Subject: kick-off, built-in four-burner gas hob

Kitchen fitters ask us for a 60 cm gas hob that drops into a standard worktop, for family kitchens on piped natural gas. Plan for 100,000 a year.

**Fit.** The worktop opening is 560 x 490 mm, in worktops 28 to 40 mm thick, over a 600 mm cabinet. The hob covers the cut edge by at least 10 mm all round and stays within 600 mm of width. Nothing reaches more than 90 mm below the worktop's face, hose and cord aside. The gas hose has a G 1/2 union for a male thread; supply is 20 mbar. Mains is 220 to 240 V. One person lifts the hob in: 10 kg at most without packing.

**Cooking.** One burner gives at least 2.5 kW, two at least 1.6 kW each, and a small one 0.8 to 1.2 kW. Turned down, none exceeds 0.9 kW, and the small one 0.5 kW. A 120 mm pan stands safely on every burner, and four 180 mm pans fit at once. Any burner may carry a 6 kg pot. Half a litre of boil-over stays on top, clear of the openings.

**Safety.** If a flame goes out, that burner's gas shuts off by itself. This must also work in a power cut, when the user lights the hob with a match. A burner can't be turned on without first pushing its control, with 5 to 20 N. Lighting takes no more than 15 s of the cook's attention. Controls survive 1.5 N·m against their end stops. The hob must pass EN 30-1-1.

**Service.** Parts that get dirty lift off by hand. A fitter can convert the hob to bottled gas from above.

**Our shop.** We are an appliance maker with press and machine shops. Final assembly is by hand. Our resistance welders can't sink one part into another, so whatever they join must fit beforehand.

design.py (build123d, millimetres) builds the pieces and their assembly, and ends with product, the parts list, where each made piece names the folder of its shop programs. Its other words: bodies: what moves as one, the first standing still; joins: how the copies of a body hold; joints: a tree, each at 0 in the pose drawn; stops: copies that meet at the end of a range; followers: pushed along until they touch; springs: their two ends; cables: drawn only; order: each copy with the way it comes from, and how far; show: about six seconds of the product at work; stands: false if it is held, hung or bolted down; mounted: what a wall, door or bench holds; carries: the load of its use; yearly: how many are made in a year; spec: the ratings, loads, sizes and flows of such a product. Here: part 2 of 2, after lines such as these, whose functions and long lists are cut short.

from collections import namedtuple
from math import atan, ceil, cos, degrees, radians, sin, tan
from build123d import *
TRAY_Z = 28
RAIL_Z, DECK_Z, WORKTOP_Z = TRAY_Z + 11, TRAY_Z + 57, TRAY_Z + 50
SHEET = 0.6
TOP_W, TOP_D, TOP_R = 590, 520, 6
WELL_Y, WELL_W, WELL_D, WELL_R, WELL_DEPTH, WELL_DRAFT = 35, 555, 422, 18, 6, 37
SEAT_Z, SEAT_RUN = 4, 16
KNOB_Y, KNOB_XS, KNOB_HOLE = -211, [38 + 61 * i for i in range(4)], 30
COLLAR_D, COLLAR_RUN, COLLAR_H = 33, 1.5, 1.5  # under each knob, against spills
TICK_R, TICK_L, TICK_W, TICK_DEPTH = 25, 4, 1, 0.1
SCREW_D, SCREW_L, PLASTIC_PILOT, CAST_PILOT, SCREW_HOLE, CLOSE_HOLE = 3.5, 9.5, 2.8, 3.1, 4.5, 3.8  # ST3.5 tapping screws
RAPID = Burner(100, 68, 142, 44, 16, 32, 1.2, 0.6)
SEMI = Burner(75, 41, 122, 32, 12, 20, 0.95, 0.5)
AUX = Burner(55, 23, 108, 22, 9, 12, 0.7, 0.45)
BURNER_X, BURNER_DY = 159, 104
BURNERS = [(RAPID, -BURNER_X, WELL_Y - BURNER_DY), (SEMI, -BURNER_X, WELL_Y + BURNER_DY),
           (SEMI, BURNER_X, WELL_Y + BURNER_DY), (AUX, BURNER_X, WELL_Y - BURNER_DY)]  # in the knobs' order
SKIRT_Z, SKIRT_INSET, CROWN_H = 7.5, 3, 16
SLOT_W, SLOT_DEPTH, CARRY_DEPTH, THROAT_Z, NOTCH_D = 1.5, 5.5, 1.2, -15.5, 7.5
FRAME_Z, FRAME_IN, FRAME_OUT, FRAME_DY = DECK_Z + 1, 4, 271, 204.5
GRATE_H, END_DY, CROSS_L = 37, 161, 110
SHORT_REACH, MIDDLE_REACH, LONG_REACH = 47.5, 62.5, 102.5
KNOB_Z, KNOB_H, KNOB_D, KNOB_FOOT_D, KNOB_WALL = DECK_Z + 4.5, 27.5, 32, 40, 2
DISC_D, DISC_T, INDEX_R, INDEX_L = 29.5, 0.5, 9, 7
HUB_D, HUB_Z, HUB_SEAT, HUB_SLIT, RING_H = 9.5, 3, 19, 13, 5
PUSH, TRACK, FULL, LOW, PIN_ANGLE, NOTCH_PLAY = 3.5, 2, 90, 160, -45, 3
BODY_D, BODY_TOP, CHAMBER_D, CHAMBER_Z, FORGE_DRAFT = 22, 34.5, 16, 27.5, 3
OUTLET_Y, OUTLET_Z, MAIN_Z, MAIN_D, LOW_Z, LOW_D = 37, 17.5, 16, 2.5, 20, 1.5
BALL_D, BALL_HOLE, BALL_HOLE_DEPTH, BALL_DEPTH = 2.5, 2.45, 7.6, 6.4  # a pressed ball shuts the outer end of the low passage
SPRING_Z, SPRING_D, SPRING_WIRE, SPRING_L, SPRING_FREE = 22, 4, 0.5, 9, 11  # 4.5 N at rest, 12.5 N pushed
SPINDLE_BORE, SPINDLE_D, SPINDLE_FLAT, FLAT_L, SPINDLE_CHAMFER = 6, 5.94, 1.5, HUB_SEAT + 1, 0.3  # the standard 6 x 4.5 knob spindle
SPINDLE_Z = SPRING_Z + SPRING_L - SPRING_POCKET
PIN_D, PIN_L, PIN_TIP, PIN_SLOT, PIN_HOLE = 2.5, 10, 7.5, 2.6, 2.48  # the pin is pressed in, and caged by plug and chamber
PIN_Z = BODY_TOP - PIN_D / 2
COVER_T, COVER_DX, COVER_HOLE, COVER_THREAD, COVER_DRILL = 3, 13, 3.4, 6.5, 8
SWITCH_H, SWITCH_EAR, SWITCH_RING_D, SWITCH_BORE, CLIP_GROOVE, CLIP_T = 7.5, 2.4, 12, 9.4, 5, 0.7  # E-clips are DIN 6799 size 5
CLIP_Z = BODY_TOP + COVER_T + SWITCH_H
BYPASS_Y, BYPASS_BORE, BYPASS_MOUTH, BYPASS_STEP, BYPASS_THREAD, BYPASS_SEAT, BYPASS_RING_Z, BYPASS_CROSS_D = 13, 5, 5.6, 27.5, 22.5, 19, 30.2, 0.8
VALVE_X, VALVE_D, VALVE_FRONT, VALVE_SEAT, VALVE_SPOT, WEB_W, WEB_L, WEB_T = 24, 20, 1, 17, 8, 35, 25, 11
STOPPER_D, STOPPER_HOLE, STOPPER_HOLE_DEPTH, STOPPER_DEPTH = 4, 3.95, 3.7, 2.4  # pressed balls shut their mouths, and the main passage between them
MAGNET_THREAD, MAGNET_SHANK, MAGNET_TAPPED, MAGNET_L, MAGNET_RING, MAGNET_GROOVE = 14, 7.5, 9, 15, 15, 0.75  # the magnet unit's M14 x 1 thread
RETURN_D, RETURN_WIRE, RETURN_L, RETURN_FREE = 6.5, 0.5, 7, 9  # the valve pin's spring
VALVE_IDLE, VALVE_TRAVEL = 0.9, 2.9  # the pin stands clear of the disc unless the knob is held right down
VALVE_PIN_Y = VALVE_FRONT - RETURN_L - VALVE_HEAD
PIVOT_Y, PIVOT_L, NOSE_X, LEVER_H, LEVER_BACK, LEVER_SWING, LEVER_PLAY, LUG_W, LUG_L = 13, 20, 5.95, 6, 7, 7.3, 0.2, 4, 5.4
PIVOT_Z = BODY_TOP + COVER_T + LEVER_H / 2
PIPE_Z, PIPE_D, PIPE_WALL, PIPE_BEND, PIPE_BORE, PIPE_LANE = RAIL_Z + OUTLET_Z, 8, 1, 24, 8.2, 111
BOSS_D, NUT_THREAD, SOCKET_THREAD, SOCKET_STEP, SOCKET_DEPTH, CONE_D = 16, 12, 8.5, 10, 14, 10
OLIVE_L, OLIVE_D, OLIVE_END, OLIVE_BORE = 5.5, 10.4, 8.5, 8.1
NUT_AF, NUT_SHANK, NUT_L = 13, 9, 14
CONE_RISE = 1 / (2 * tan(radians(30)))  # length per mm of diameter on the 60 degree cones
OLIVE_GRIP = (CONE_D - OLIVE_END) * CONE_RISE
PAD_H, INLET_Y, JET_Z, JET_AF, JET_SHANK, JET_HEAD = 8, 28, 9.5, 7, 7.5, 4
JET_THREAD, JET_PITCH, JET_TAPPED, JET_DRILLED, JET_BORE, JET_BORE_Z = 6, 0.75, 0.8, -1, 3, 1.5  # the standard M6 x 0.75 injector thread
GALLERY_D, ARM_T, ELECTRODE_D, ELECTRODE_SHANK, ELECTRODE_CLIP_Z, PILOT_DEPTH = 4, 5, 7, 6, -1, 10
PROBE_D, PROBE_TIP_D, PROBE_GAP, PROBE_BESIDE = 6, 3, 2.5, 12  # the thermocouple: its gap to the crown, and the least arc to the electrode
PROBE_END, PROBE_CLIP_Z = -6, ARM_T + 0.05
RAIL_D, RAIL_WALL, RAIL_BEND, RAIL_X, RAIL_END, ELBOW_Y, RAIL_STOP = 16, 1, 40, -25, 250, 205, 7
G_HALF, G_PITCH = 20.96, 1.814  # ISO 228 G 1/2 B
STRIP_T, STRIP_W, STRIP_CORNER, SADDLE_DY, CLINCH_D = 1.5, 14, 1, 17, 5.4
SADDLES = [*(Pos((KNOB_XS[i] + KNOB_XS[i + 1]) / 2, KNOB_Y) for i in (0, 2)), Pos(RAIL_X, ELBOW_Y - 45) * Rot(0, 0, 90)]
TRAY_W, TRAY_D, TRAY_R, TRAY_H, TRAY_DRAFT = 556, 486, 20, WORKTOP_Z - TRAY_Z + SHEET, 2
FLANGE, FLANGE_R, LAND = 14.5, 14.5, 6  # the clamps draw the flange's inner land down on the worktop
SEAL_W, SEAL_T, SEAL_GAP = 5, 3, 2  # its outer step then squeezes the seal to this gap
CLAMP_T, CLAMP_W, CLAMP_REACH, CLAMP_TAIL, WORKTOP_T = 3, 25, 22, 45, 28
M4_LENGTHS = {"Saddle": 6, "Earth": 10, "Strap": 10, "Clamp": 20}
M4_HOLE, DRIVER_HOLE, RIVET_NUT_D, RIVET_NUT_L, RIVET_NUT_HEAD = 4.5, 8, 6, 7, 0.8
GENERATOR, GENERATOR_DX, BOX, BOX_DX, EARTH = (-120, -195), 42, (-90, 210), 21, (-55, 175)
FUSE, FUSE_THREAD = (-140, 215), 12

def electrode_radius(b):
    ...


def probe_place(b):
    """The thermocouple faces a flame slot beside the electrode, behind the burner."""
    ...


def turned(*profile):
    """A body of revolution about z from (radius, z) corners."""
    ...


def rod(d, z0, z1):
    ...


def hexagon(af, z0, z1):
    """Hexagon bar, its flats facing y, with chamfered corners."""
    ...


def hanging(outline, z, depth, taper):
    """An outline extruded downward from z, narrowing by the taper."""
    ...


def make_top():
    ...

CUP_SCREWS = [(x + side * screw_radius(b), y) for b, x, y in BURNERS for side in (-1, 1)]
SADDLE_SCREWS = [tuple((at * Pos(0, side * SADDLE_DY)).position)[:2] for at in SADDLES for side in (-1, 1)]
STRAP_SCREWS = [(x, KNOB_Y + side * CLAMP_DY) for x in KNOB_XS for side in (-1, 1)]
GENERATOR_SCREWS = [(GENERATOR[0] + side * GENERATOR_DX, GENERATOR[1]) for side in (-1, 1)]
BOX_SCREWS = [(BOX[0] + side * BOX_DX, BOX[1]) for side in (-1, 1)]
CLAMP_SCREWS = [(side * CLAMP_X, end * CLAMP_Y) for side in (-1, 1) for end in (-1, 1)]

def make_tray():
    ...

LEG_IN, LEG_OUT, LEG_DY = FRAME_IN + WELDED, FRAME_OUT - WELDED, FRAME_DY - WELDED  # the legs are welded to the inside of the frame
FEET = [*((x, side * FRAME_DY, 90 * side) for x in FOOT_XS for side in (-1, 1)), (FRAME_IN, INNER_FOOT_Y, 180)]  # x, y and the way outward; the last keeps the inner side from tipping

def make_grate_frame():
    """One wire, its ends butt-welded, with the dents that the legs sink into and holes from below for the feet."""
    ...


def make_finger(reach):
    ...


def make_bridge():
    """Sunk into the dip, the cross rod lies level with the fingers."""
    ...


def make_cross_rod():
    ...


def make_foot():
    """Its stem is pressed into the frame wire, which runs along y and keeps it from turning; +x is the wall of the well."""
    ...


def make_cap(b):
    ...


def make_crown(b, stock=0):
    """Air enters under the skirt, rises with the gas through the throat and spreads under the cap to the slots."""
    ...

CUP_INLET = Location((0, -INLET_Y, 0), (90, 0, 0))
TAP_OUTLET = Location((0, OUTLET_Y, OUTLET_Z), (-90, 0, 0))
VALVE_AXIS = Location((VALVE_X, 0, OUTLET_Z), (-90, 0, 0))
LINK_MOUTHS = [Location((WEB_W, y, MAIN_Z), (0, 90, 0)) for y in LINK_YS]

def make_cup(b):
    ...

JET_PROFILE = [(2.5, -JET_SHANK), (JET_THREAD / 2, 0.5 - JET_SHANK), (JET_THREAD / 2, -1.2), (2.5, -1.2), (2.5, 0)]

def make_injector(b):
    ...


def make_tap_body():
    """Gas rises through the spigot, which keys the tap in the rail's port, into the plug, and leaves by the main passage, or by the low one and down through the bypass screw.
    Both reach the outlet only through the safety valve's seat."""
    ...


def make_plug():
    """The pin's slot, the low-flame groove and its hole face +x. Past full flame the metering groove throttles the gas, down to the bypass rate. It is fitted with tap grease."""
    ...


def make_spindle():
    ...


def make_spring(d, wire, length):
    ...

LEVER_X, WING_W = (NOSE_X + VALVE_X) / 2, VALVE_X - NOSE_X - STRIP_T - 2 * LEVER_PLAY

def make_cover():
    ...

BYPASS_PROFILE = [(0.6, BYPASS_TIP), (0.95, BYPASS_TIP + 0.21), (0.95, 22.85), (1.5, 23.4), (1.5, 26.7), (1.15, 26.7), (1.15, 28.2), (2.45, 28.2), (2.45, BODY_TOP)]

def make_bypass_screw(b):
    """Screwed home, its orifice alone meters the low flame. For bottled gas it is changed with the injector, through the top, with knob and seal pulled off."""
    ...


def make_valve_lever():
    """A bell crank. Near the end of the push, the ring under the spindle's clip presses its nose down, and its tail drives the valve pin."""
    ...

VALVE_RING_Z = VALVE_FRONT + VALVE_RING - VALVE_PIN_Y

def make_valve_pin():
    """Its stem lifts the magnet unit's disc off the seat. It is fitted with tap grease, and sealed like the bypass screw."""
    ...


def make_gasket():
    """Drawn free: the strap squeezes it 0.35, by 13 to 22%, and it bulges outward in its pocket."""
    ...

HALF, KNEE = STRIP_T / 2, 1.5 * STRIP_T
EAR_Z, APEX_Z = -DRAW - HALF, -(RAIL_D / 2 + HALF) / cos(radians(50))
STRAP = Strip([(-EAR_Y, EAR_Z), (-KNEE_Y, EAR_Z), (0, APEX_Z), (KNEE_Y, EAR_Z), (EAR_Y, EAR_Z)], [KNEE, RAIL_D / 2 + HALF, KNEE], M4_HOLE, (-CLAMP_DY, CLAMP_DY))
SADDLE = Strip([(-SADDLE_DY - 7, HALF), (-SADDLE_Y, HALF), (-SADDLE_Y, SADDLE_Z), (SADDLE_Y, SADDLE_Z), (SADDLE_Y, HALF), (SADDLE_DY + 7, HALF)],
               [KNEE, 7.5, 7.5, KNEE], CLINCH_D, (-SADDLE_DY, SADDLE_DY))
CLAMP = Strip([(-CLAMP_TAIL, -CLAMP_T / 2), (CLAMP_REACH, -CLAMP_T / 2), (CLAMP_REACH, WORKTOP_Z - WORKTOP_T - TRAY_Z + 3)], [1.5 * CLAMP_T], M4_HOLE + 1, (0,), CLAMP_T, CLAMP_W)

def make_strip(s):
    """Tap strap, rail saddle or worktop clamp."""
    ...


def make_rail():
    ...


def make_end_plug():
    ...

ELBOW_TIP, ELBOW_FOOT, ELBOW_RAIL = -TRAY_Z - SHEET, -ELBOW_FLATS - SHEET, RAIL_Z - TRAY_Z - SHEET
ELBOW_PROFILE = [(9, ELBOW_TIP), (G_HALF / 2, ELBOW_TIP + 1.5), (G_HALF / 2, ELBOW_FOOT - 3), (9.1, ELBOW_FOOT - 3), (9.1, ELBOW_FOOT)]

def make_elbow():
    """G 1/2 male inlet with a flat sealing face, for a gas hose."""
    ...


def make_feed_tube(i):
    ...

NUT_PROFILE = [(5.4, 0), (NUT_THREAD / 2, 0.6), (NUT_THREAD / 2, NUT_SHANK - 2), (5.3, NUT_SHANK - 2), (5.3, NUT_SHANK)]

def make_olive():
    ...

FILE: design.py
def make_tube_nut():
    with BuildPart() as nut:
        add(hexagon(NUT_AF, NUT_SHANK, NUT_L))
        add(turned((0, 0), *NUT_PROFILE, (0, NUT_SHANK)))
        Hole(PIPE_BORE / 2)
        add(turned((0, 0), (CONE_D / 2, 0), (0, CONE_D * CONE_RISE)), mode=Mode.SUBTRACT)
    return nut.part

# ---- Knob

def make_knob():
    r, foot, ceiling = KNOB_D / 2, KNOB_FOOT_D / 2, KNOB_H - DISC_T - KNOB_WALL
    with BuildPart() as knob:
        with BuildSketch(Plane.XZ) as section:
            Polygon((foot - KNOB_WALL, 0), (foot, 0), (foot - 0.05, 2.8), (r + 1, 4.5), (r, KNOB_H), (DISC_D / 2 + 0.15, KNOB_H), (DISC_D / 2 + 0.1, KNOB_H - DISC_T),
                    (0, KNOB_H - DISC_T), (0, ceiling), (r + 0.1 - KNOB_WALL, ceiling), (r + 1 - KNOB_WALL, 3), (foot - KNOB_WALL - 0.1, 1.2), align=None)
            fillet(section.vertices().filter_by_position(Axis.Y, 2, 5), 1.5)
            fillet(section.vertices().sort_by_distance((r - KNOB_WALL, ceiling))[0], 1)
            fillet(section.vertices().group_by(Axis.Y)[-1].sort_by(Axis.X)[-1], 0.6)
        revolve()
        add(turned((0, HUB_Z), (HUB_D / 2, HUB_Z), (HUB_D / 2, HUB_Z + RING_H), (HUB_D / 2 + 0.25, HUB_Z + RING_H), (HUB_D / 2 + 0.45, ceiling - 0.8),
                   (HUB_D / 2 + 1.2, ceiling), (0, ceiling)))
        with BuildSketch(mode=Mode.PRIVATE) as ribs, PolarLocations(9.5, 4):
            Rectangle(11, 1.2)
        add(hanging(ribs, ceiling, 8, 1))
        with Locations((-0.7, 0)):
            add(turned((0, HUB_Z), (2.1, HUB_Z), (1.8, ceiling), (0, ceiling)), mode=Mode.SUBTRACT)
        with BuildSketch(Plane.XY.offset(HUB_Z)):  # for the 6 x 4.5 spindle
            Circle(SPINDLE_D / 2 + 0.25)
            split(bisect_by=Plane.YZ.offset(SPINDLE_FLAT + 0.25), keep=Keep.BOTTOM)
        extrude(amount=HUB_SEAT, taper=0.6, mode=Mode.SUBTRACT)
        with BuildSketch(Plane.XY.offset(HUB_Z)):  # three lands grip it, only at the slit end that gives
            with PolarLocations(2.5, 3):
                Rectangle(2.4, 1.4)
            with BuildSketch(mode=Mode.SUBTRACT):
                Circle(SPINDLE_D / 2 - 0.03)
                split(bisect_by=Plane.YZ.offset(SPINDLE_FLAT - 0.03), keep=Keep.BOTTOM)
        extrude(amount=RING_H)
        with BuildSketch(Plane.XY.offset(HUB_Z)):  # the spring ring closes the slit end; the whole end above it takes the torque
            Rectangle(1.4, HUB_D + 2)
        extrude(amount=HUB_SLIT, taper=1, mode=Mode.SUBTRACT)
    return knob.part


def make_knob_disc():
    with BuildPart() as disc:
        with BuildSketch():
            Circle(DISC_D / 2)
            with Locations((0, INDEX_R)):  # the index is pierced and shows the black knob
                SlotOverall(INDEX_L, TICK_W, rotation=90, mode=Mode.SUBTRACT)
        extrude(amount=DISC_T)
    return disc.part


def make_knob_seal():
    """A grommet in the top whose lip wipes the spindle."""
    r, lip = KNOB_HOLE / 2, SPINDLE_D / 2 - 0.45
    return turned((lip, 0.6), (lip + 3, 0.1), (r - 1.5, 0), (r - 1.5, -SHEET - 1), (r + 0.3, -SHEET - 1), (r + 1, -SHEET),
                  (r + 0.2, -SHEET), (r + 0.2, 0), (r + 1.5, 0), (r + 1.2, 1.2), (lip, 1.2))


# ---- Bought parts

def make_pan_screw(d, length, head, height, tip, point):
    with BuildPart() as screw:
        add(turned((0, -length), (tip / 2, -length), (d / 2, point - length), (d / 2, 0), (head / 2, 0), (head / 2, height / 2), (head / 3, height), (0, height)))
        with BuildSketch(Plane.XY.offset(height)):
            Rectangle(d, d / 5)
            Rectangle(d / 5, d)
        extrude(amount=-height / 2, mode=Mode.SUBTRACT)
    return screw.part


def make_nut(af, height, d):
    with BuildPart() as nut:
        add(hexagon(af, 0, height))
        Hole(d / 2)
    return nut.part


def make_dowel(d, length):
    with BuildPart() as dowel:
        add(rod(d, 0, length))
        chamfer(dowel.edges().filter_by(GeomType.CIRCLE), d / 10)
    return dowel.part


def make_ring(bore, d, height, gap=0):
    """Plain ring, or one that is open toward -x."""
    with BuildPart() as ring:
        with BuildSketch():
            Circle(d / 2)
            Circle(bore / 2, mode=Mode.SUBTRACT)
            if gap:
                Rectangle(d, gap, align=(Align.MAX, Align.CENTER), mode=Mode.SUBTRACT)
        extrude(amount=height)
    return ring.part


SPARK_Z, CERAMIC_Z, LEAD_Z = DECK_Z + SKIRT_Z + CROWN_H - SLOT_DEPTH - PIPE_Z, -12, -7


def make_electrode():
    """The insulated lead ends up inside the ceramic, 17 over its surface from the clip, against a spark gap of 3.3."""
    shank, r, low, high = ELECTRODE_SHANK / 2 - 0.05, ELECTRODE_D / 2, ELECTRODE_CLIP_Z - 0.05, ELECTRODE_CLIP_Z + CLIP_T
    return turned((0, LEAD_Z), (1.2, LEAD_Z), (1.2, CERAMIC_Z), (shank, CERAMIC_Z), (shank, low), (2.5, low), (2.5, high), (shank, high), (shank, ARM_T), (4.5, ARM_T),
                  (4.5, ARM_T + 3), (r, ARM_T + 4), (r, SPARK_Z - 5), (2, SPARK_Z - 3), (0.75, SPARK_Z - 3), (0.75, SPARK_Z), (0, SPARK_Z))


def make_thermocouple():
    """Goes into the cup from below. Its tip stands before a flame slot, within reach of the low flame."""
    r, tip, top, high = PROBE_D / 2 - 0.05, PROBE_TIP_D / 2, SPARK_Z + 3, PROBE_CLIP_Z + CLIP_T + 0.05
    return turned((0, PROBE_END), (2, PROBE_END), (2, -2), (4, -2), (4, 0), (r, 0), (r, PROBE_CLIP_Z), (CLIP_GROOVE / 2, PROBE_CLIP_Z), (CLIP_GROOVE / 2, high),
                  (r, high), (r, top - 14), (tip, top - 10), (tip, top - 1), (tip - 1, top), (0, top))


def make_magnet_unit():
    """Its spring keeps the disc on the seat. It can't lift the disc, but holds it open while the hot thermocouple feeds it through the coaxial socket."""
    r, ring = MAGNET_THREAD / 2, MAGNET_RING / 2
    with BuildPart() as unit:
        add(turned((1.05, -3), (1.05, -12), (5.75, -12), (5.75, -MAGNET_SHANK), (r - 0.6, -MAGNET_SHANK), (r, 0.6 - MAGNET_SHANK), (r, 0),
                   (9.5, 0), (9.5, 2.5), (3.5, 2.5), (3.5, MAGNET_L), (0, MAGNET_L), (0, -3)))
        add(hexagon(17, 2.5, 8))
        add(make_ring(2 * ring - 0.6, 2 * ring + 2.1, MAGNET_GROOVE), mode=Mode.SUBTRACT)
    return unit.part


def make_valve_disc():
    """The magnet unit's rubber-faced disc on its stem, drawn cold: the spring presses its bead into the seat."""
    return turned((0, 0), (1.5, 0), (1.5, 0.4), (2.8, 0.4), (3.1, -0.2), (3.5, -0.2), (3.8, 0.4), (4.5, 0.4), (4.5, 2.5), (1, 2.5), (1, 14), (0, 14))


SWITCH_LEADS, SWITCH_STOPS = [(0, -17, 3), (0, -21, 3)], (2.2, 6.7)

def make_switch():
    """Its contacts close while the clip on the spindle pushes its sprung ring down more than 2.75. Its ears drop over the heads of the cover screws.
    The harness's two insulated leads run through its closed tail, where they are tapped: nothing live is bare."""
    with BuildPart() as switch:
        with BuildSketch():
            SlotCenterToCenter(2 * COVER_DX, 9)
        extrude(amount=SWITCH_EAR)
        with BuildSketch(), Locations((0, -2.5)):  # short at the back, where the bypass screw comes out
            RectangleRounded(19, 23, 4)
        extrude(amount=SWITCH_H)
        with BuildSketch(), Locations((0, -18)):
            RectangleRounded(16, 12, 1)
        extrude(amount=6)
        with Locations(SWITCH_LEADS):
            Cylinder(1, 16, rotation=(0, 90, 0), mode=Mode.SUBTRACT)
        add([rod(11, 0, SWITCH_H), rod(SWITCH_RING_D + 2.2, *SWITCH_STOPS), rod(SWITCH_RING_D + 0.2, SWITCH_STOPS[1], SWITCH_H)], mode=Mode.SUBTRACT)
        with Locations((-COVER_DX, 0), (COVER_DX, 0)):
            Hole(3)
        with BuildSketch(), Locations((NOSE_X, -2)):  # open below, for the valve lever's nose
            Rectangle(STRIP_T + 1, PIVOT_Y, align=(Align.CENTER, Align.MIN))
        extrude(amount=LEVER_H - 0.5, mode=Mode.SUBTRACT)
    return switch.part


def make_switch_ring():
    r, bore, low, high = SWITCH_RING_D / 2, SWITCH_BORE / 2, SWITCH_STOPS[0] + PUSH, SWITCH_STOPS[1]
    return turned((bore, low), (r + 1, low), (r + 1, high), (r, high), (r, SWITCH_H), (bore, SWITCH_H))


SPARK_OUTLETS, GENERATOR_TABS = [(-24 + 16 * i, 25, 15) for i in range(4)], [(41, -10, 20), (41, 10, 20)]


def make_generator():
    with BuildPart() as generator:
        with BuildSketch():
            RectangleRounded(70, 34, 3)
        extrude(amount=26)
        with BuildSketch():
            SlotCenterToCenter(2 * GENERATOR_DX, 10)
        extrude(amount=10)
        with Locations([(x, y - 4, z) for x, y, z in SPARK_OUTLETS]):
            Cylinder(4, 8, rotation=(90, 0, 0))
        with Locations([(x - 3, y, z) for x, y, z in GENERATOR_TABS]):
            Box(6, 4.8, 0.8)
        with Locations((-GENERATOR_DX, 0), (GENERATOR_DX, 0)):
            Hole(PLASTIC_PILOT / 2)
    return generator.part


BOX_TABS, CORD_ENTRY = [(x, 0, 11) for x in (-9, 0, 9)], (0, -26, -9)  # live, neutral, earth


def make_terminal_box():
    """Hangs under the tray, with its cover and cord clamp; its tabs stand inside."""
    with BuildPart() as box:
        with BuildSketch():
            RectangleRounded(52, 36, 4)
        extrude(amount=-18)
        with BuildSketch():
            SlotOverall(30, 10)
        extrude(amount=4)
        with Locations([(x, y, z - 3.5) for x, y, z in BOX_TABS]):
            Box(0.8, 4.8, 7)
        with Locations((0, CORD_ENTRY[1] + 4, CORD_ENTRY[2])):
            Cylinder(7, 8, rotation=(90, 0, 0))
        with Locations((-BOX_DX, 0), (BOX_DX, 0)):
            Hole(PLASTIC_PILOT / 2, PILOT_DEPTH)
    return box.part


FUSE_TABS = [(-2, 0, 28), (3.5, 0, 24)]


def make_fuse_holder():
    """Its cap unscrews under the tray; its tabs stand inside."""
    with BuildPart() as holder:
        add(turned((0, -11), (5.5, -11), (5.5, -3), (7.5, -3), (7.5, 0), (FUSE_THREAD / 2, 0), (FUSE_THREAD / 2, 9), (5, 9), (5, 20), (0, 20)))
        with Locations([(x, y, z - 5) for x, y, z in FUSE_TABS]):
            Box(0.5, 2.8, 10)
    return holder.part


def make_clinch_nut():
    return turned((2, -0.9), (CLINCH_D / 2, -0.9), (CLINCH_D / 2, 0), (3.95, 0), (3.95, 2), (2, 2))


def make_rivet_nut():
    """Without the bulge that setting raises behind the sheet."""
    r = RIVET_NUT_D / 2
    return turned((2, -RIVET_NUT_HEAD), (r + 2, -RIVET_NUT_HEAD), (r + 2, 0), (r, 0), (r, RIVET_NUT_L), (2, RIVET_NUT_L))


def make_earth_lug():
    with BuildPart() as lug:
        with BuildSketch():
            Circle(4)
            Rectangle(12, 4, align=(Align.MAX, Align.CENTER))
            Circle(4.3 / 2, mode=Mode.SUBTRACT)
        extrude(amount=0.8)
    return lug.part


def make_worktop_seal():
    """Stuck under the step of the tray's flange. Drawn free: the clamps squeeze it by a third."""
    with BuildPart() as seal:
        with BuildSketch():
            RectangleRounded(TRAY_W + 2 * FLANGE, TRAY_D + 2 * FLANGE, FLANGE_R)
            offset(amount=-SEAL_W, mode=Mode.SUBTRACT)
        extrude(amount=-SEAL_T)
    return seal.part


if __name__ == "__main__":
    FLIP, SPIN, FLOOR_Z = Rot(180, 0, 0), Rot(0, 0, PIN_ANGLE), TRAY_Z + SHEET
    taps = [Pos(x, KNOB_Y, RAIL_Z) for x in KNOB_XS]
    knobs = [Pos(x, KNOB_Y, KNOB_Z) for x in KNOB_XS]
    cups = [Pos(x, y, PIPE_Z) for _, x, y in BURNERS]
    crowns = [Pos(x, y, DECK_Z + SKIRT_Z) for _, x, y in BURNERS]
    electrodes = [Pos(x, y + electrode_radius(b), PIPE_Z) for b, x, y in BURNERS]
    probes = [at * Pos(probe_place(b)) for at, (b, _, _) in zip(cups, BURNERS)]
    valves = [at * VALVE_AXIS for at in taps]
    stoppers = [Pos(0, OUTLET_Y - SOCKET_DEPTH - BALL_DEPTH, MAIN_Z), *(at * Pos(0, 0, -STOPPER_DEPTH) for at in LINK_MOUTHS)]
    sockets = [at * TAP_OUTLET for at in taps] + [at * CUP_INLET for at in cups]
    grates = [Pos(0, WELL_Y, FRAME_Z) * Rot(0, 0, a) for a in (180, 0)]
    short_places = [Location((x, side * y, 0), (0, 0, a)) for side in (-1, 1) for x, y, a in ((LEG_IN, END_DY, 0), (LEG_OUT, END_DY, 180), (BURNER_X, LEG_DY, -90 * side))]
    foot_places = [Location((x, y, 0), (0, 0, a)) for x, y, a in FEET]
    # The fitter screws the clamps on once the hob lies in its opening; they are drawn screwed home.
    clamps = [Pos(x, y, TRAY_Z - RIVET_NUT_HEAD) * Rot(0, 0, 180 * (y < 0)) for x, y in CLAMP_SCREWS]
    cap, crown, cup, injector, bypass = ({b: make(b) for b in (RAPID, SEMI, AUX)} for make in (make_cap, make_crown, make_cup, make_injector, make_bypass_screw))
    on_cap, on_jet, on_cover, on_bypass = Pos(0, 0, CROWN_H), Pos(0, 0, JET_Z), Pos(0, 0, BODY_TOP + COVER_T), Pos(0, BYPASS_Y)
    screw, m4 = make_pan_screw(SCREW_D, SCREW_L, 6.6, 2.9, 0.7, 2.8), {name: make_pan_screw(4, length, 8, 3.1, 3.1, 0.5) for name, length in M4_LENGTHS.items()}
    clip = make_ring(CLIP_GROOVE, 11, CLIP_T, 4.1)

    def copies(piece, places, shift=Pos()):
        return [at * shift * piece for at in places]

    assembly = Compound(children=[
        Pos(0, 0, TRAY_Z) * make_tray(),  # Tray-1
        Pos(0, 0, DECK_Z) * make_top(),  # Top-1
        *copies(make_grate_frame(), grates),  # Grate frame
        *copies(make_finger(SHORT_REACH), [g * at for g in grates for at in short_places]),  # Short finger
        *copies(make_finger(MIDDLE_REACH), [g * Pos(LEG_OUT, side * BURNER_DY) for g in grates for side in (-1, 1)], Rot(0, 0, 180)),  # Middle finger
        *copies(make_finger(LONG_REACH), [g * Pos(LEG_IN, side * BURNER_DY) for g in grates for side in (-1, 1)]),  # Long finger
        *copies(make_bridge(), grates),  # Bridge
        *copies(make_cross_rod(), grates, Pos(BURNER_X, 0, GRATE_H)),  # Cross rod
        *copies(make_foot(), [g * at for g in grates for at in foot_places]),  # Grate foot
        *copies(cap[RAPID], crowns[:1], on_cap),  # Rapid cap
        *copies(cap[SEMI], crowns[1:3], on_cap),  # Semi-rapid cap
        *copies(cap[AUX], crowns[3:], on_cap),  # Auxiliary cap
        *copies(crown[RAPID], crowns[:1]),  # Rapid crown
        *copies(crown[SEMI], crowns[1:3]),  # Semi-rapid crown
        *copies(crown[AUX], crowns[3:]),  # Auxiliary crown
        *copies(cup[RAPID], cups[:1]),  # Rapid cup
        *copies(cup[SEMI], cups[1:3]),  # Semi-rapid cup
        *copies(cup[AUX], cups[3:]),  # Auxiliary cup
        *copies(injector[RAPID], cups[:1], on_jet),  # Rapid injector
        *copies(injector[SEMI], cups[1:3], on_jet),  # Semi-rapid injector
        *copies(injector[AUX], cups[3:], on_jet),  # Auxiliary injector
        *copies(make_electrode(), electrodes),  # Electrode
        *copies(clip, electrodes, Location((0, 0, ELECTRODE_CLIP_Z), (0, 0, 90))),  # Electrode clip
        *copies(make_thermocouple(), probes),  # Thermocouple
        *copies(clip, probes, Location((0, 0, PROBE_CLIP_Z), (0, 0, 90))),  # Thermocouple clip
        *copies(screw, [Pos(*at, DECK_Z + SEAT_Z) for at in CUP_SCREWS]),  # Top screw
        *copies(screw, [Pos(*at, TRAY_Z + PAD_H) for at in CUP_SCREWS], FLIP),  # Cup screw
        Pos(0, 0, RAIL_Z) * make_rail(),  # Rail-1
        Location((RAIL_END, KNOB_Y, RAIL_Z), (0, 90, 0)) * make_end_plug(),  # End plug-1
        Pos(RAIL_X, ELBOW_Y, FLOOR_Z) * make_elbow(),  # Inlet elbow-1
        *copies(make_strip(SADDLE), SADDLES, Pos(0, 0, FLOOR_Z)),  # Rail saddle
        *copies(make_clinch_nut(), [Pos(*at, FLOOR_Z + STRIP_T) for at in SADDLE_SCREWS]),  # Saddle nut
        *copies(m4["Saddle"], [Pos(*at, TRAY_Z) for at in SADDLE_SCREWS], FLIP),  # Saddle screw
        *copies(make_tap_body(), taps),  # Tap body
        *copies(make_gasket(), taps),  # Tap gasket
        *copies(make_strip(STRAP), taps),  # Tap strap
        *copies(m4["Strap"], [Pos(*at, RAIL_Z + EAR_Z - HALF) for at in STRAP_SCREWS], FLIP),  # Strap screw
        *copies(make_plug(), taps, SPIN),  # Tap plug
        *copies(make_spring(SPRING_D, SPRING_WIRE, SPRING_L), taps, Pos(0, 0, SPRING_Z)),  # Tap spring
        *copies(make_spindle(), taps, SPIN * Pos(0, 0, SPINDLE_Z)),  # Spindle
        *copies(rod(PIN_D, 0, PIN_L), taps, SPIN * Location((PIN_TIP, 0, PIN_Z), (0, -90, 0))),  # Drive pin
        *copies(make_cover(), taps, Pos(0, 0, BODY_TOP)),  # Tap cover
        *copies(make_switch(), taps, on_cover),  # Ignition switch
        *copies(make_switch_ring(), taps, on_cover),  # Switch ring
        *copies(clip, taps, Pos(0, 0, CLIP_Z)),  # Spindle clip
        *copies(make_pan_screw(3, 8, 5.6, 2.4, 2.3, 0.4), [at * on_cover * Pos(side * COVER_DX, 0) for at in taps for side in (-1, 1)]),  # Cover screw
        *copies(bypass[RAPID], taps[:1], on_bypass),  # Rapid bypass screw
        *copies(bypass[SEMI], taps[1:3], on_bypass),  # Semi-rapid bypass screw
        *copies(bypass[AUX], taps[3:], on_bypass),  # Auxiliary bypass screw
        *copies(Sphere(BALL_D / 2), taps, Pos(0, OUTLET_Y - SOCKET_DEPTH - BALL_DEPTH, LOW_Z)),  # Passage ball
        *copies(Torus(2.1, 0.5), taps, Pos(0, BYPASS_Y, BYPASS_RING_Z)),  # Bypass O-ring
        *copies(Sphere(STOPPER_D / 2), [at * place for at in taps for place in stoppers]),  # Valve passage ball
        *copies(make_valve_lever(), taps, Pos(0, PIVOT_Y, PIVOT_Z)),  # Valve lever
        *copies(make_dowel(PIN_D, PIVOT_L), taps, Location((LEVER_X - PIVOT_L / 2, PIVOT_Y, PIVOT_Z), (0, 90, 0))),  # Lever pivot
        *copies(make_valve_pin(), valves, Pos(0, 0, VALVE_PIN_Y)),  # Valve pin
        *copies(Torus(2.1, 0.5), valves, Pos(0, 0, VALVE_PIN_Y + VALVE_RING_Z)),  # Valve pin O-ring
        *copies(make_spring(RETURN_D, RETURN_WIRE, RETURN_L), valves, Pos(0, 0, VALVE_FRONT - RETURN_L)),  # Valve pin spring
        *copies(make_magnet_unit(), valves, Pos(0, 0, OUTLET_Y)),  # Magnet unit
        *copies(make_valve_disc(), valves, Pos(0, 0, VALVE_SEAT)),  # Valve disc
        *copies(Torus(MAGNET_RING / 2 + 0.5, 0.5), valves, Pos(0, 0, OUTLET_Y + MAGNET_GROOVE / 2)),  # Magnet O-ring
        Pos(0, 0, PIPE_Z) * make_feed_tube(0),  # Front left tube-1
        Pos(0, 0, PIPE_Z) * make_feed_tube(1),  # Rear left tube-1
        Pos(0, 0, PIPE_Z) * make_feed_tube(2),  # Rear right tube-1
        Pos(0, 0, PIPE_Z) * make_feed_tube(3),  # Front right tube-1
        *copies(make_olive(), sockets, Pos(0, 0, -SOCKET_STEP - OLIVE_GRIP)),  # Olive
        *copies(make_tube_nut(), sockets, Pos(0, 0, OLIVE_L - SOCKET_STEP - 2 * OLIVE_GRIP)),  # Tube nut
        *copies(make_knob(), knobs, SPIN),  # Knob
        *copies(make_knob_disc(), knobs, Pos(0, 0, KNOB_H - DISC_T)),  # Knob disc
        *copies(make_ring(HUB_D, HUB_D + 0.8, RING_H, 1), knobs, SPIN * Pos(0, 0, HUB_Z)),  # Knob spring ring
        *copies(make_knob_seal(), [Pos(x, KNOB_Y, DECK_Z + COLLAR_H) for x in KNOB_XS]),  # Knob seal
        Pos(*GENERATOR, FLOOR_Z) * make_generator(),  # Spark generator-1
        *copies(screw, [Pos(*at, TRAY_Z) for at in GENERATOR_SCREWS], FLIP),  # Generator screw
        Pos(*BOX, TRAY_Z) * make_terminal_box(),  # Terminal box-1
        *copies(screw, [Pos(*at, FLOOR_Z) for at in BOX_SCREWS]),  # Box screw
        Pos(*FUSE, TRAY_Z) * make_fuse_holder(),  # Fuse holder-1
        Pos(*FUSE, FLOOR_Z) * make_nut(18, 6, FUSE_THREAD),  # Fuse holder nut-1
        Pos(*EARTH, TRAY_Z) * FLIP * m4["Earth"],  # Earth screw-1
        *copies(make_nut(7, 3.2, 4), [Pos(*EARTH, FLOOR_Z + z) for z in (0, 4.5)]),  # Earth nut
        Pos(*EARTH, FLOOR_Z + 3.2) * make_earth_lug(),  # Earth lug-1
        Pos(*EARTH, FLOOR_Z + 4) * make_ring(4.3, 9, 0.5),  # Earth washer-1
        Pos(0, 0, WORKTOP_Z + SEAL_GAP) * make_worktop_seal(),  # Worktop seal-1
        *copies(make_strip(CLAMP), clamps),  # Worktop clamp
        *copies(m4["Clamp"], clamps, Pos(0, 0, -CLAMP_T) * FLIP),  # Clamp screw
        *copies(make_rivet_nut(), [Pos(*at, TRAY_Z) for at in CLAMP_SCREWS]),  # Rivet nut
    ])


def made(name, material, finish, **more):
    return {name: {"folder": name.lower().replace(" ", "_").replace("-", "_"), "material": material, "finish": finish, **more}}


def thread(male, d, pitch, start, end):
    return {"male": male, "d": d, "pitch": pitch, "from": list(start), "to": list(end)}


def put(*names, way=(0, 0, 1), travel=70):
    return {"put": list(names), "from": list(way), "travel": travel}

def many(name, count, first=1):
    return [f"{name}-{i}" for i in range(first, first + count)]


def cable(d, colour, *stations):
    return {"d": d, "finish": f"{colour} rubber", "through": [["frame", list(at), list(way)] for at, way in stations]}


def on_tray(unit, point, z=TRAY_Z + SHEET):
    return (unit[0] + point[0], unit[1] + point[1], z + point[2])


def switch_lead(i, k):
    return on_tray((KNOB_XS[i], KNOB_Y), SWITCH_LEADS[k], RAIL_Z + BODY_TOP + COVER_T)


def spark_lead(i):
    (b, x, y), outlet = BURNERS[i], on_tray(GENERATOR, SPARK_OUTLETS[i])
    y, side, lane, high = y + electrode_radius(b), (1 if x < 0 else -1), -100 + 5 * i, PIPE_Z + 9 + 3 * (i == 3)
    return cable(2, "white", (outlet, REAR), ((outlet[0] + 8, -150, PIPE_Z - 10), REAR), ((lane, -118, PIPE_Z - 6), REAR),
                 *([((lane, WELL_Y - 30, high), REAR)] if y > WELL_Y else []), ((lane, y - 45, high), REAR),
                 *([((RAIL_X, y + 10, high), RIGHT), ((x - 40, y + 15, high), RIGHT)] if x > 0 else []),
                 ((x + 10 * side, y + 4, PIPE_Z + CERAMIC_Z - 5), (-side, 0, 0)), ((x, y, PIPE_Z + CERAMIC_Z), UP), ((x, y, PIPE_Z + LEAD_Z), UP))


def probe_lead(i):
    """Coaxial: the core feeds the magnet and the copper sheath is the return. It runs under the feed tubes and over the rail."""
    (b, x, y), start, low = BURNERS[i], KNOB_XS[i] + VALVE_X, PIPE_Z - 14
    probe, lane = probe_place(b) + (x, y), y + 14
    between = [[((start, lane - 40, low), REAR)], [((80, -70, low), REAR), ((80, lane - 50, low), REAR)],
               [((225, -70, low - 6), REAR), ((225, lane - 30, low - 6), REAR)], [((start, lane - 35, low + 2), REAR)]][i]
    return cable(2, "orange", ((start, KNOB_Y + OUTLET_Y + MAGNET_L, PIPE_Z), REAR), ((start, KNOB_Y + 75, low + 4), (0, 2, -1)), *between,
                 *([((RAIL_X, lane, PIPE_Z - 3), LEFT)] if x < 0 else []), ((x + 42, lane, low), LEFT),
                 ((probe.X + 6, probe.Y - 6, low), (-1, 1, 0)), ((probe.X, probe.Y, PIPE_Z + PROBE_END), UP))


UP, DOWN, REAR, FRONT, RIGHT, LEFT = (0, 0, 1), (0, 0, -1), (0, 1, 0), (0, -1, 0), (1, 0, 0), (-1, 0, 0)
TAPS, SIZES = range(1, 5), {"Rapid": RAPID, "Semi-rapid": SEMI, "Auxiliary": AUX}
TUBES = ["Front left tube", "Rear left tube", "Rear right tube", "Front right tube"]
WIRES = {"Short finger": 6, "Middle finger": 2, "Long finger": 2, "Bridge": 1}  # on each grate
CAPS, CROWNS, CUPS, INJECTORS, BYPASSES = ([f"Rapid {p}-1", f"Semi-rapid {p}-1", f"Semi-rapid {p}-2", f"Auxiliary {p}-1"] for p in ("cap", "crown", "cup", "injector", "bypass screw"))
LIVE, NEUTRAL, GROUND = (on_tray(BOX, tab, TRAY_Z) for tab in BOX_TABS)
FUSE_OUT, FUSE_IN = (on_tray(FUSE, tab, TRAY_Z) for tab in FUSE_TABS)
MAGNET = f"thermoelectric magnet unit for gas taps, EN 125, M{MAGNET_THREAD} x 1, holds at 110 mA, drops at 20 mA, stroke 1.5 with 1 of overtravel, T150"

pieces = {
    **made("Top", "stainless steel 304", "stainless steel"),
    **made("Tray", "galvanised steel DX51D", "zinc steel"),
    **made("Grate foot", "silicone", "black rubber"),
    **made("Rail", "mild steel S235", "zinc steel"),
    **made("End plug", "cold-heading steel C10C", "zinc steel"),
    **made("Inlet elbow", "free-cutting steel 11SMnPb30", "zinc steel", threads=[thread(True, G_HALF, G_PITCH, (0, 0, ELBOW_TIP), (0, 0, ELBOW_PROFILE[2][1]))]),
    **made("Tap body", "aluminium 6061-T6", "aluminium", threads=[thread(False, NUT_THREAD, 1, (0, OUTLET_Y, OUTLET_Z), (0, OUTLET_Y - SOCKET_THREAD, OUTLET_Z)),
                                                                  thread(False, 3, 0.5, (0, BYPASS_Y, BYPASS_STEP), (0, BYPASS_Y, BYPASS_THREAD)),
                                                                  thread(False, MAGNET_THREAD, 1, (VALVE_X, OUTLET_Y, OUTLET_Z), (VALVE_X, OUTLET_Y - MAGNET_TAPPED, OUTLET_Z))]),
    **made("Tap plug", "brass C360", "brass"),
    **made("Spindle", "brass C360", "brass"),
    **made("Tap spring", "spring steel", "steel"),
    **made("Tap cover", "aluminium A380", "aluminium"),
    **made("Tap gasket", "rubber FKM", "black rubber"),
    **made("Valve pin", "brass C360", "brass"),
    **made("Valve pin spring", "stainless steel 304", "stainless steel"),
    **made("Olive", "brass C360", "brass"),
    **made("Tube nut", "brass C360", "brass", threads=[thread(True, NUT_THREAD, 1, (0, 0, 0), (0, 0, NUT_SHANK - 2))]),
    **made("Knob", "PA6-GF30", "black plastic"),
    **made("Knob disc", "stainless steel 304", "stainless steel"),
    **made("Knob seal", "silicone", "black rubber"),
    **{f"{name} screw": {"bought": f"TAPPING {SCREW_D}x{SCREW_L}"} for name in ("Cup", "Generator", "Box")},
    "Top screw": {"bought": f"TAPPING {SCREW_D}x{SCREW_L}", "material": "stainless steel 304", "finish": "stainless steel"},
    "Cover screw": {"bought": "ISO7045 M3x8"},
    **{f"{name} screw": {"bought": f"ISO7045 M4x{length}"} for name, length in M4_LENGTHS.items()},
    "Saddle nut": {"bought": "CLINCH M4"},
    "Rivet nut": {"bought": "blind rivet nut M4", "material": "mild steel S235", "finish": "zinc steel", "threads": [thread(False, 4, 0.7, (0, 0, 0), (0, 0, RIVET_NUT_L))]},
    "Earth nut": {"bought": "ISO4032 M4"},
    "Earth washer": {"bought": "DIN137 M4"},
    "Drive pin": {"bought": f"hardened dowel pin ISO 8734 {PIN_D} x {PIN_L}, 60 HRC", "material": "bearing steel 100Cr6", "finish": "steel"},
    "Lever pivot": {"bought": f"ISO2338 {PIN_D}x{PIVOT_L}"},
    **{f"{name} O-ring": {"bought": "ORING 3.2x1", "material": "rubber FKM"} for name in ("Bypass", "Valve pin")},
    "Magnet O-ring": {"bought": f"ORING {MAGNET_RING}x1", "material": "rubber FKM"},
    **{f"{name} clip": {"bought": f"DIN6799 {CLIP_GROOVE}"} for name in ("Electrode", "Thermocouple", "Spindle")},
    "Passage ball": {"bought": f"BALL {BALL_D}"},
    "Valve passage ball": {"bought": f"BALL {STOPPER_D}"},
    "Magnet unit": {"bought": MAGNET, "material": "brass", "finish": "brass", "grams": 16, "threads": [thread(True, MAGNET_THREAD, 1, (0, 0, 0), (0, 0, -MAGNET_SHANK))]},
    "Valve disc": {"bought": MAGNET, "material": "rubber FKM", "finish": "black rubber", "grams": 1},
    "Thermocouple": {"bought": f"gas burner thermocouple {PROBE_D} x 55, with its coaxial lead and plug", "material": "brass", "finish": "brass", "grams": 10},
    "Knob spring ring": {"bought": "knob compression spring clip 9.5 x 5", "material": "spring steel", "finish": "blackened steel", "flexible": True},
    "Earth lug": {"bought": "ring terminal M4", "material": "brass", "finish": "brass"},
    "Electrode": {"bought": "ceramic spark electrode 7 x 58, with its lead sealed in", "material": "ceramic", "finish": "white ceramic", "grams": 6},
    "Ignition switch": {"bought": "gas tap ignition switch on its harness, splash-proof, push to make, 250 V 1 A T125", "material": "PBT-GF30 V0", "finish": "black plastic", "grams": 6},
    "Switch ring": {"bought": "gas tap ignition switch on its harness, splash-proof, push to make, 250 V 1 A T125", "material": "PBT-GF30 V0", "finish": "white plastic", "grams": 1},
    "Spark generator": {"bought": "spark generator, 4 outlets, 230 V 1 W T120", "material": "PBT-GF30 V0", "finish": "dark red plastic", "grams": 100},
    "Terminal box": {"bought": "mains terminal box, 3-pole, 250 V 16 A, with cover and cord clamp", "material": "PA6-GF30 V0", "finish": "black plastic", "grams": 25},
    "Fuse holder": {"bought": "panel fuse holder M12 x 1, 250 V, with fuse T 500 mA", "material": "PBT-GF30 V0", "finish": "black plastic", "grams": 5,
                    "threads": [thread(True, FUSE_THREAD, 1, (0, 0, 0), (0, 0, 9))]},
    "Fuse holder nut": {"bought": f"ISO4035 M{FUSE_THREAD}x1"},
    "Worktop seal": {"bought": f"self-adhesive foam sealing strip {SEAL_W} x {SEAL_T}", "material": "foam", "finish": "grey foam", "grams": 5},
}
for name in ("Grate frame", "Cross rod", *WIRES):
    pieces |= made(name, "mild steel S235", "black paint")
for name in ("Tap strap", "Rail saddle", "Worktop clamp", "Valve lever"):
    pieces |= made(name, "galvanised steel DX51D", "zinc steel")
for name in TUBES:
    pieces |= made(name, "aluminium 3003-H14", "aluminium")
for name in SIZES:
    pieces |= made(f"{name} cap", "steel DC01", "black paint") | made(f"{name} crown", "aluminium A380", "aluminium")
    pieces |= made(f"{name} injector", "brass C360", "brass", threads=[thread(True, JET_THREAD, JET_PITCH, (0, 0, -JET_SHANK), (0, 0, JET_PROFILE[2][1]))])
    pieces |= made(f"{name} bypass screw", "brass C360", "brass", threads=[thread(True, 3, 0.5, (0, 0, BYPASS_PROFILE[3][1]), (0, 0, BYPASS_PROFILE[4][1]))])
    pieces |= made(f"{name} cup", "aluminium A380", "aluminium", threads=[thread(False, NUT_THREAD, 1, (0, -INLET_Y, 0), (0, SOCKET_THREAD - INLET_Y, 0)),
                                                                          thread(False, JET_THREAD, JET_PITCH, (0, 0, JET_Z), (0, 0, JET_TAPPED))])

bodies, joints, stops, followers, springs, groups = {"frame": ["Tray-1"]}, [], [], [], [], []
joins = [["End plug-1", "Rail-1", "solder"], ["Inlet elbow-1", "Rail-1", "solder"]]  # silver-brazed by torch
joins += [["Worktop seal-1", "Tray-1", "glue"], *([nut, "Tray-1", "crimp"] for nut in many("Rivet nut", 4))]
for s in (1, 2, 3):
    saddle, nuts = f"Rail saddle-{s}", many("Saddle nut", 2, 2 * s - 1)
    joins += [[nut, saddle, "press"] for nut in nuts]
    groups += [{"group": f"saddle {s}", "steps": [put(saddle), put(*nuts, travel=10)]}]
for n, x in zip(TAPS, KNOB_XS):
    tube, cup_copy, axis = f"{TUBES[n - 1]}-1", CUPS[n - 1], [x, KNOB_Y, RAIL_Z + PIN_Z]
    valve, balls = [x + VALVE_X, KNOB_Y + VALVE_FRONT, PIPE_Z], many("Valve passage ball", 3, 3 * n - 2)
    bodies[f"plug {n}"], bodies[f"switch {n}"] = [f"Tap plug-{n}"], [f"Switch ring-{n}"]
    bodies[f"lever {n}"], bodies[f"pin {n}"], bodies[f"disc {n}"] = [f"Valve lever-{n}"], [f"Valve pin-{n}", f"Valve pin O-ring-{n}"], [f"Valve disc-{n}"]
    bodies[f"knob {n}"] = [f"{p}-{n}" for p in ("Spindle", "Drive pin", "Spindle clip", "Knob", "Knob disc", "Knob spring ring")]
    joints += [{"name": f"turn {n}", "type": "hinge", "on": "frame", "moves": f"plug {n}", "at": axis, "axis": UP, "range": [0, LOW],
                "after": {f"push {n}": -TRACK}, "holds_by": [f"Tap plug-{n}", f"Tap body-{n}"]},
               {"name": f"push {n}", "type": "slide", "on": f"plug {n}", "moves": f"knob {n}", "at": axis, "axis": UP, "range": [-PUSH, 0]},
               {"name": f"spark {n}", "type": "slide", "on": "frame", "moves": f"switch {n}", "at": axis, "axis": UP, "range": [-PUSH, 0]},
               {"name": f"rock {n}", "type": "hinge", "on": "frame", "moves": f"lever {n}", "at": [x + LEVER_X, KNOB_Y + PIVOT_Y, RAIL_Z + PIVOT_Z], "axis": RIGHT, "range": [0, LEVER_SWING]},
               {"name": f"arm {n}", "type": "slide", "on": "frame", "moves": f"pin {n}", "at": valve, "axis": REAR, "range": [0, VALVE_TRAVEL]},
               {"name": f"valve {n}", "type": "slide", "on": "frame", "moves": f"disc {n}", "at": valve, "axis": REAR, "range": [0, VALVE_TRAVEL - VALVE_IDLE]}]
    followers += [{"joint": f"{joint} {n}", "between": [f"{piece}-{n}", f"{driver}-{n}"], "toward": toward} for joint, piece, driver, toward in (  # cold; with a flame, the magnet keeps the disc open
        ("spark", "Switch ring", "Spindle clip", 1), ("rock", "Valve lever", "Switch ring", -1), ("arm", "Valve pin", "Valve lever", -1), ("valve", "Valve disc", "Valve pin", -1))]
    stops += [{"joint": f"rock {n}", "at": 0, "between": [f"Valve lever-{n}", f"Tap cover-{n}"]}]
    stops += [{"joint": f"turn {n}", "at": at, "between": [f"Drive pin-{n}", f"Tap cover-{n}"]} for at in (0, LOW)]
    stops += [{"joint": f"push {n}", "at": at, "between": [f"{p}-{n}", f"Tap cover-{n}"]} for at, p in ((0, "Drive pin"), (-PUSH, "Spindle clip"))]
    springs += [{"copy": f"Tap spring-{n}", "from": [f"plug {n}", [x, KNOB_Y, RAIL_Z + SPRING_Z]], "to": [f"knob {n}", [x, KNOB_Y, RAIL_Z + SPRING_Z + SPRING_L]]},
                {"copy": f"Valve pin spring-{n}", "from": ["frame", valve], "to": [f"pin {n}", [valve[0], valve[1] - RETURN_L, PIPE_Z]]}]
    joins += [[f"Lever pivot-{n}", f"Tap cover-{n}", "press"], *([ball, f"Tap body-{n}", "press"] for ball in balls)]
    joins += [[f"Drive pin-{n}", f"Spindle-{n}", "press"], [f"Passage ball-{n}", f"Tap body-{n}", "press"], [f"Tap strap-{n}", "Rail-1", "clamp"],
              [f"Knob-{n}", f"Spindle-{n}", "press"],  # the ring closes the slit hub on the spindle, and it pulls off by hand
              [f"Knob spring ring-{n}", f"Knob-{n}", "clamp"],  # drawn as fitted, sprung 1 wider than it is free
              [f"Knob disc-{n}", f"Knob-{n}", "glue"], [f"Knob seal-{n}", "Top-1", "snap"],
              [f"Ignition switch-{n}", f"Tap cover-{n}", "rests"],  # keyed by the screw heads, kept on by the spindle's clip
              [f"Olive-{n}", tube, "crimp"], [f"Olive-{n + 4}", tube, "crimp"],  # drawn before the last turn of the nut swages them on
              [CROWNS[n - 1], cup_copy, "rests"], [CAPS[n - 1], CROWNS[n - 1], "rests"]]
    groups += [
        {"group": f"spindle {n}", "steps": [put(f"Spindle-{n}"), put(f"Drive pin-{n}", way=(cos(radians(PIN_ANGLE)), sin(radians(PIN_ANGLE)), 0), travel=15)]},
        {"group": f"bypass {n}", "steps": [put(BYPASSES[n - 1]), put(f"Bypass O-ring-{n}", travel=10)]},
        {"group": f"valve pin {n}", "steps": [put(f"Valve pin-{n}"), put(f"Valve pin spring-{n}", way=REAR, travel=25), put(f"Valve pin O-ring-{n}", way=REAR, travel=15)]},
        {"group": f"magnet {n}", "steps": [put(f"Magnet unit-{n}", f"Valve disc-{n}"), put(f"Magnet O-ring-{n}", way=FRONT, travel=25)]},
        {"group": f"tap {n}", "steps": [put(f"Tap body-{n}"), put(f"Passage ball-{n}", balls[0], way=REAR, travel=25), put(*balls[1:], way=RIGHT, travel=10),
                                        put(f"@magnet {n}", way=REAR, travel=25), put(f"Tap plug-{n}"),  # greased
                                        put(f"Tap spring-{n}"), put(f"@spindle {n}"), put(f"Tap cover-{n}"), put(*many("Cover screw", 2, 2 * n - 1)), put(f"@bypass {n}"),
                                        put(f"@valve pin {n}", way=FRONT, travel=40), put(f"Valve lever-{n}"), put(f"Lever pivot-{n}", way=RIGHT, travel=25),
                                        put(f"Ignition switch-{n}", f"Switch ring-{n}"), put(f"Spindle clip-{n}", way=RIGHT, travel=20), put(f"Tap gasket-{n}", way=DOWN)]},
        {"group": f"tube {n}", "steps": [put(tube), *(put(f"{p}-{k}", way=way, travel=25) for k, way in ((n, FRONT), (n + 4, REAR)) for p in ("Tube nut", "Olive"))]},
        {"group": f"burner {n}", "steps": [put(cup_copy), put(INJECTORS[n - 1]), put(f"Electrode-{n}"), put(f"Electrode clip-{n}", way=REAR, travel=15),
                                           put(f"Thermocouple-{n}", way=DOWN), put(f"Thermocouple clip-{n}", way=REAR, travel=15)]},
        {"group": f"control {n}", "steps": [put(f"Knob-{n}"), put(f"Knob disc-{n}"), put(f"Knob spring ring-{n}", way=DOWN)]}]
for g in (1, 2):  # resistance-welded, then enamelled as one; this shop's welds don't sink, so their dents are cut first
    frame, feet = f"Grate frame-{g}", many("Grate foot", len(FEET), len(FEET) * (g - 1) + 1)
    wires = [copy for name, count in WIRES.items() for copy in many(name, count, count * (g - 1) + 1)]
    joins += [*([w, frame, "weld"] for w in wires), [f"Cross rod-{g}", f"Bridge-{g}", "weld"], *([f, frame, "press"] for f in feet), *([f, "Top-1", "rests"] for f in feet)]
    groups += [{"group": f"grate {g}", "steps": [put(frame), put(*wires), put(f"Cross rod-{g}"), put(*feet, way=DOWN, travel=15)]}]

product = {
    "name": "Built-in four-burner gas hob",
    "yearly": 100000,
    "pieces": pieces,
    "bodies": bodies,
    "joins": joins,
    "joints": joints,
    "stops": stops,
    "followers": followers,
    "springs": springs,
    "cables": [  # the inner leads are silicone-insulated for 180 C; top and rail are earthed through their screws to cups and tray
        cable(6.5, "black", (on_tray(BOX, CORD_ENTRY, TRAY_Z), FRONT), ((BOX[0], -80, 4), FRONT), ((-40, -130, 4), RIGHT), ((130, -130, 4), RIGHT), ((180, -80, 4), REAR), ((180, 260, 4), REAR)),  # three-core mains cord, 1 m, without a plug
        cable(2, "brown", (LIVE, UP), ((FUSE[0] + 22, FUSE[1], PIPE_Z + 6), LEFT), (FUSE_IN, DOWN)),
        cable(2, "brown", (FUSE_OUT, UP), ((BOX[0] - 20, 200, PIPE_Z + 15), RIGHT), ((-70, 170, PIPE_Z + 15), FRONT), ((-70, -150, PIPE_Z + 15), FRONT), ((-10, switch_lead(0, 0)[1], PIPE_Z + 19), RIGHT), (switch_lead(0, 0), RIGHT)),
        *(cable(2, colour, (switch_lead(i, k), RIGHT), (switch_lead(i + 1, k), RIGHT)) for i in range(3) for k, colour in enumerate(("brown", "red"))),
        cable(2, "red", (switch_lead(0, 1), LEFT), ((-20, switch_lead(0, 1)[1], PIPE_Z + 20), LEFT), (on_tray(GENERATOR, GENERATOR_TABS[0]), LEFT)),
        cable(2, "blue", (NEUTRAL, UP), ((-64, 170, PIPE_Z + 15), FRONT), ((-64, -150, PIPE_Z + 15), FRONT), (on_tray(GENERATOR, GENERATOR_TABS[1]), LEFT)),
        cable(2.5, "green", (GROUND, UP), ((EARTH[0] - 26, EARTH[1] + 15, TRAY_Z + 14), (0, -1, -1)), (on_tray(EARTH, (-12, 0, 3.6)), RIGHT)),
        *(lead(i) for lead in (spark_lead, probe_lead) for i in range(4))],
    "order": [
        *groups,
        {"group": "gas train", "steps": [
            put("Rail-1"), put("End plug-1", way=RIGHT, travel=15), put("Inlet elbow-1", way=REAR, travel=20),
            put("@saddle 1"), put("@saddle 2"), *(put(f"@tap {n}") for n in TAPS),  # the front saddles lie captive under the safety valves
            put(*many("Tap strap", 4), way=DOWN), put(*many("Strap screw", 8), way=DOWN),
            *(put(f"@{group} {n}", way=REAR, travel=22) for n in TAPS for group in ("tube", "burner"))]},
        {"group": "hob top", "steps": [put("Top-1"), put(*many("Knob seal", 4), travel=10)]},
        put("Tray-1"), put(*many("Rivet nut", 4), way=DOWN, travel=15), put("@gas train", travel=100), put("@saddle 3"),
        put(*many("Saddle screw", 6), *many("Cup screw", 8), way=DOWN, travel=25),
        put("Spark generator-1"), put(*many("Generator screw", 2), "Terminal box-1", "Fuse holder-1", "Earth screw-1", way=DOWN, travel=30),
        put(*many("Box screw", 2), "Fuse holder nut-1", "Earth nut-1"),
        put("Earth lug-1"), put("Earth washer-1"), put("Earth nut-2"), put("@hob top"), put(*many("Top screw", 8)), *(put(f"@control {n}") for n in TAPS), put(*CROWNS), put(*CAPS),
        put("@grate 1"), put("@grate 2"), put("Worktop seal-1", way=DOWN, travel=90), put(*many("Worktop clamp", 4), way=DOWN, travel=30), put(*many("Clamp screw", 4), way=DOWN, travel=25)],
    "show": [
        *(step for n in TAPS for step in ({"move": {f"push {n}": -PUSH}, "seconds": 0.2}, {"move": {f"turn {n}": FULL}, "seconds": 0.5}, {"move": {f"push {n}": -TRACK}, "seconds": 0.15})),
        *({"move": {f"{joint} {n}": to for n in TAPS}, "seconds": seconds} for joint, to, seconds in (("turn", LOW, 1), ("turn", 0, 1.4), ("push", 0, 0.2)))],
    "carries": [{"on": [f"Cross rod-{g}", *many("Short finger", 6, 6 * g - 5), *many("Middle finger", 2, 2 * g - 1), *many("Long finger", 2, 2 * g - 1)], "newtons": 150} for g in (1, 2)],
    "stands": False,
    "mounted": ["Top-1"],  # the worktop also carries the tray's flange and the clamps
    "spec": {"size": [TOP_W, TOP_D, None], "grams": 8600,
             "mates": [["Inlet elbow-1", "G1/2"]], "volts": 230, "watts": 1, "hot": {c: 300 for c in CAPS},
             "loads": [{"joint": "turn 1", "newton_metres": 1.5}, {"on": "Knob-1", "newtons": 50, "way": REAR}],
             "flows": [{"of": "gas", "bar": 0.02, "in": [RAIL_X, ELBOW_Y, 2], "out": [*BURNERS[0][1:], PIPE_Z + JET_Z + JET_HEAD - 0.5],  # the other three burners are fed alike
                        "open": {"push 1": -PUSH, "turn 1": FULL}, "shut": shut, "bore": RAPID.jet}
                       for shut in ({"push 1": -PUSH, "turn 1": 0}, {"push 1": -TRACK, "turn 1": FULL})]},  # shut by the plug, and by the safety valve without a flame
}
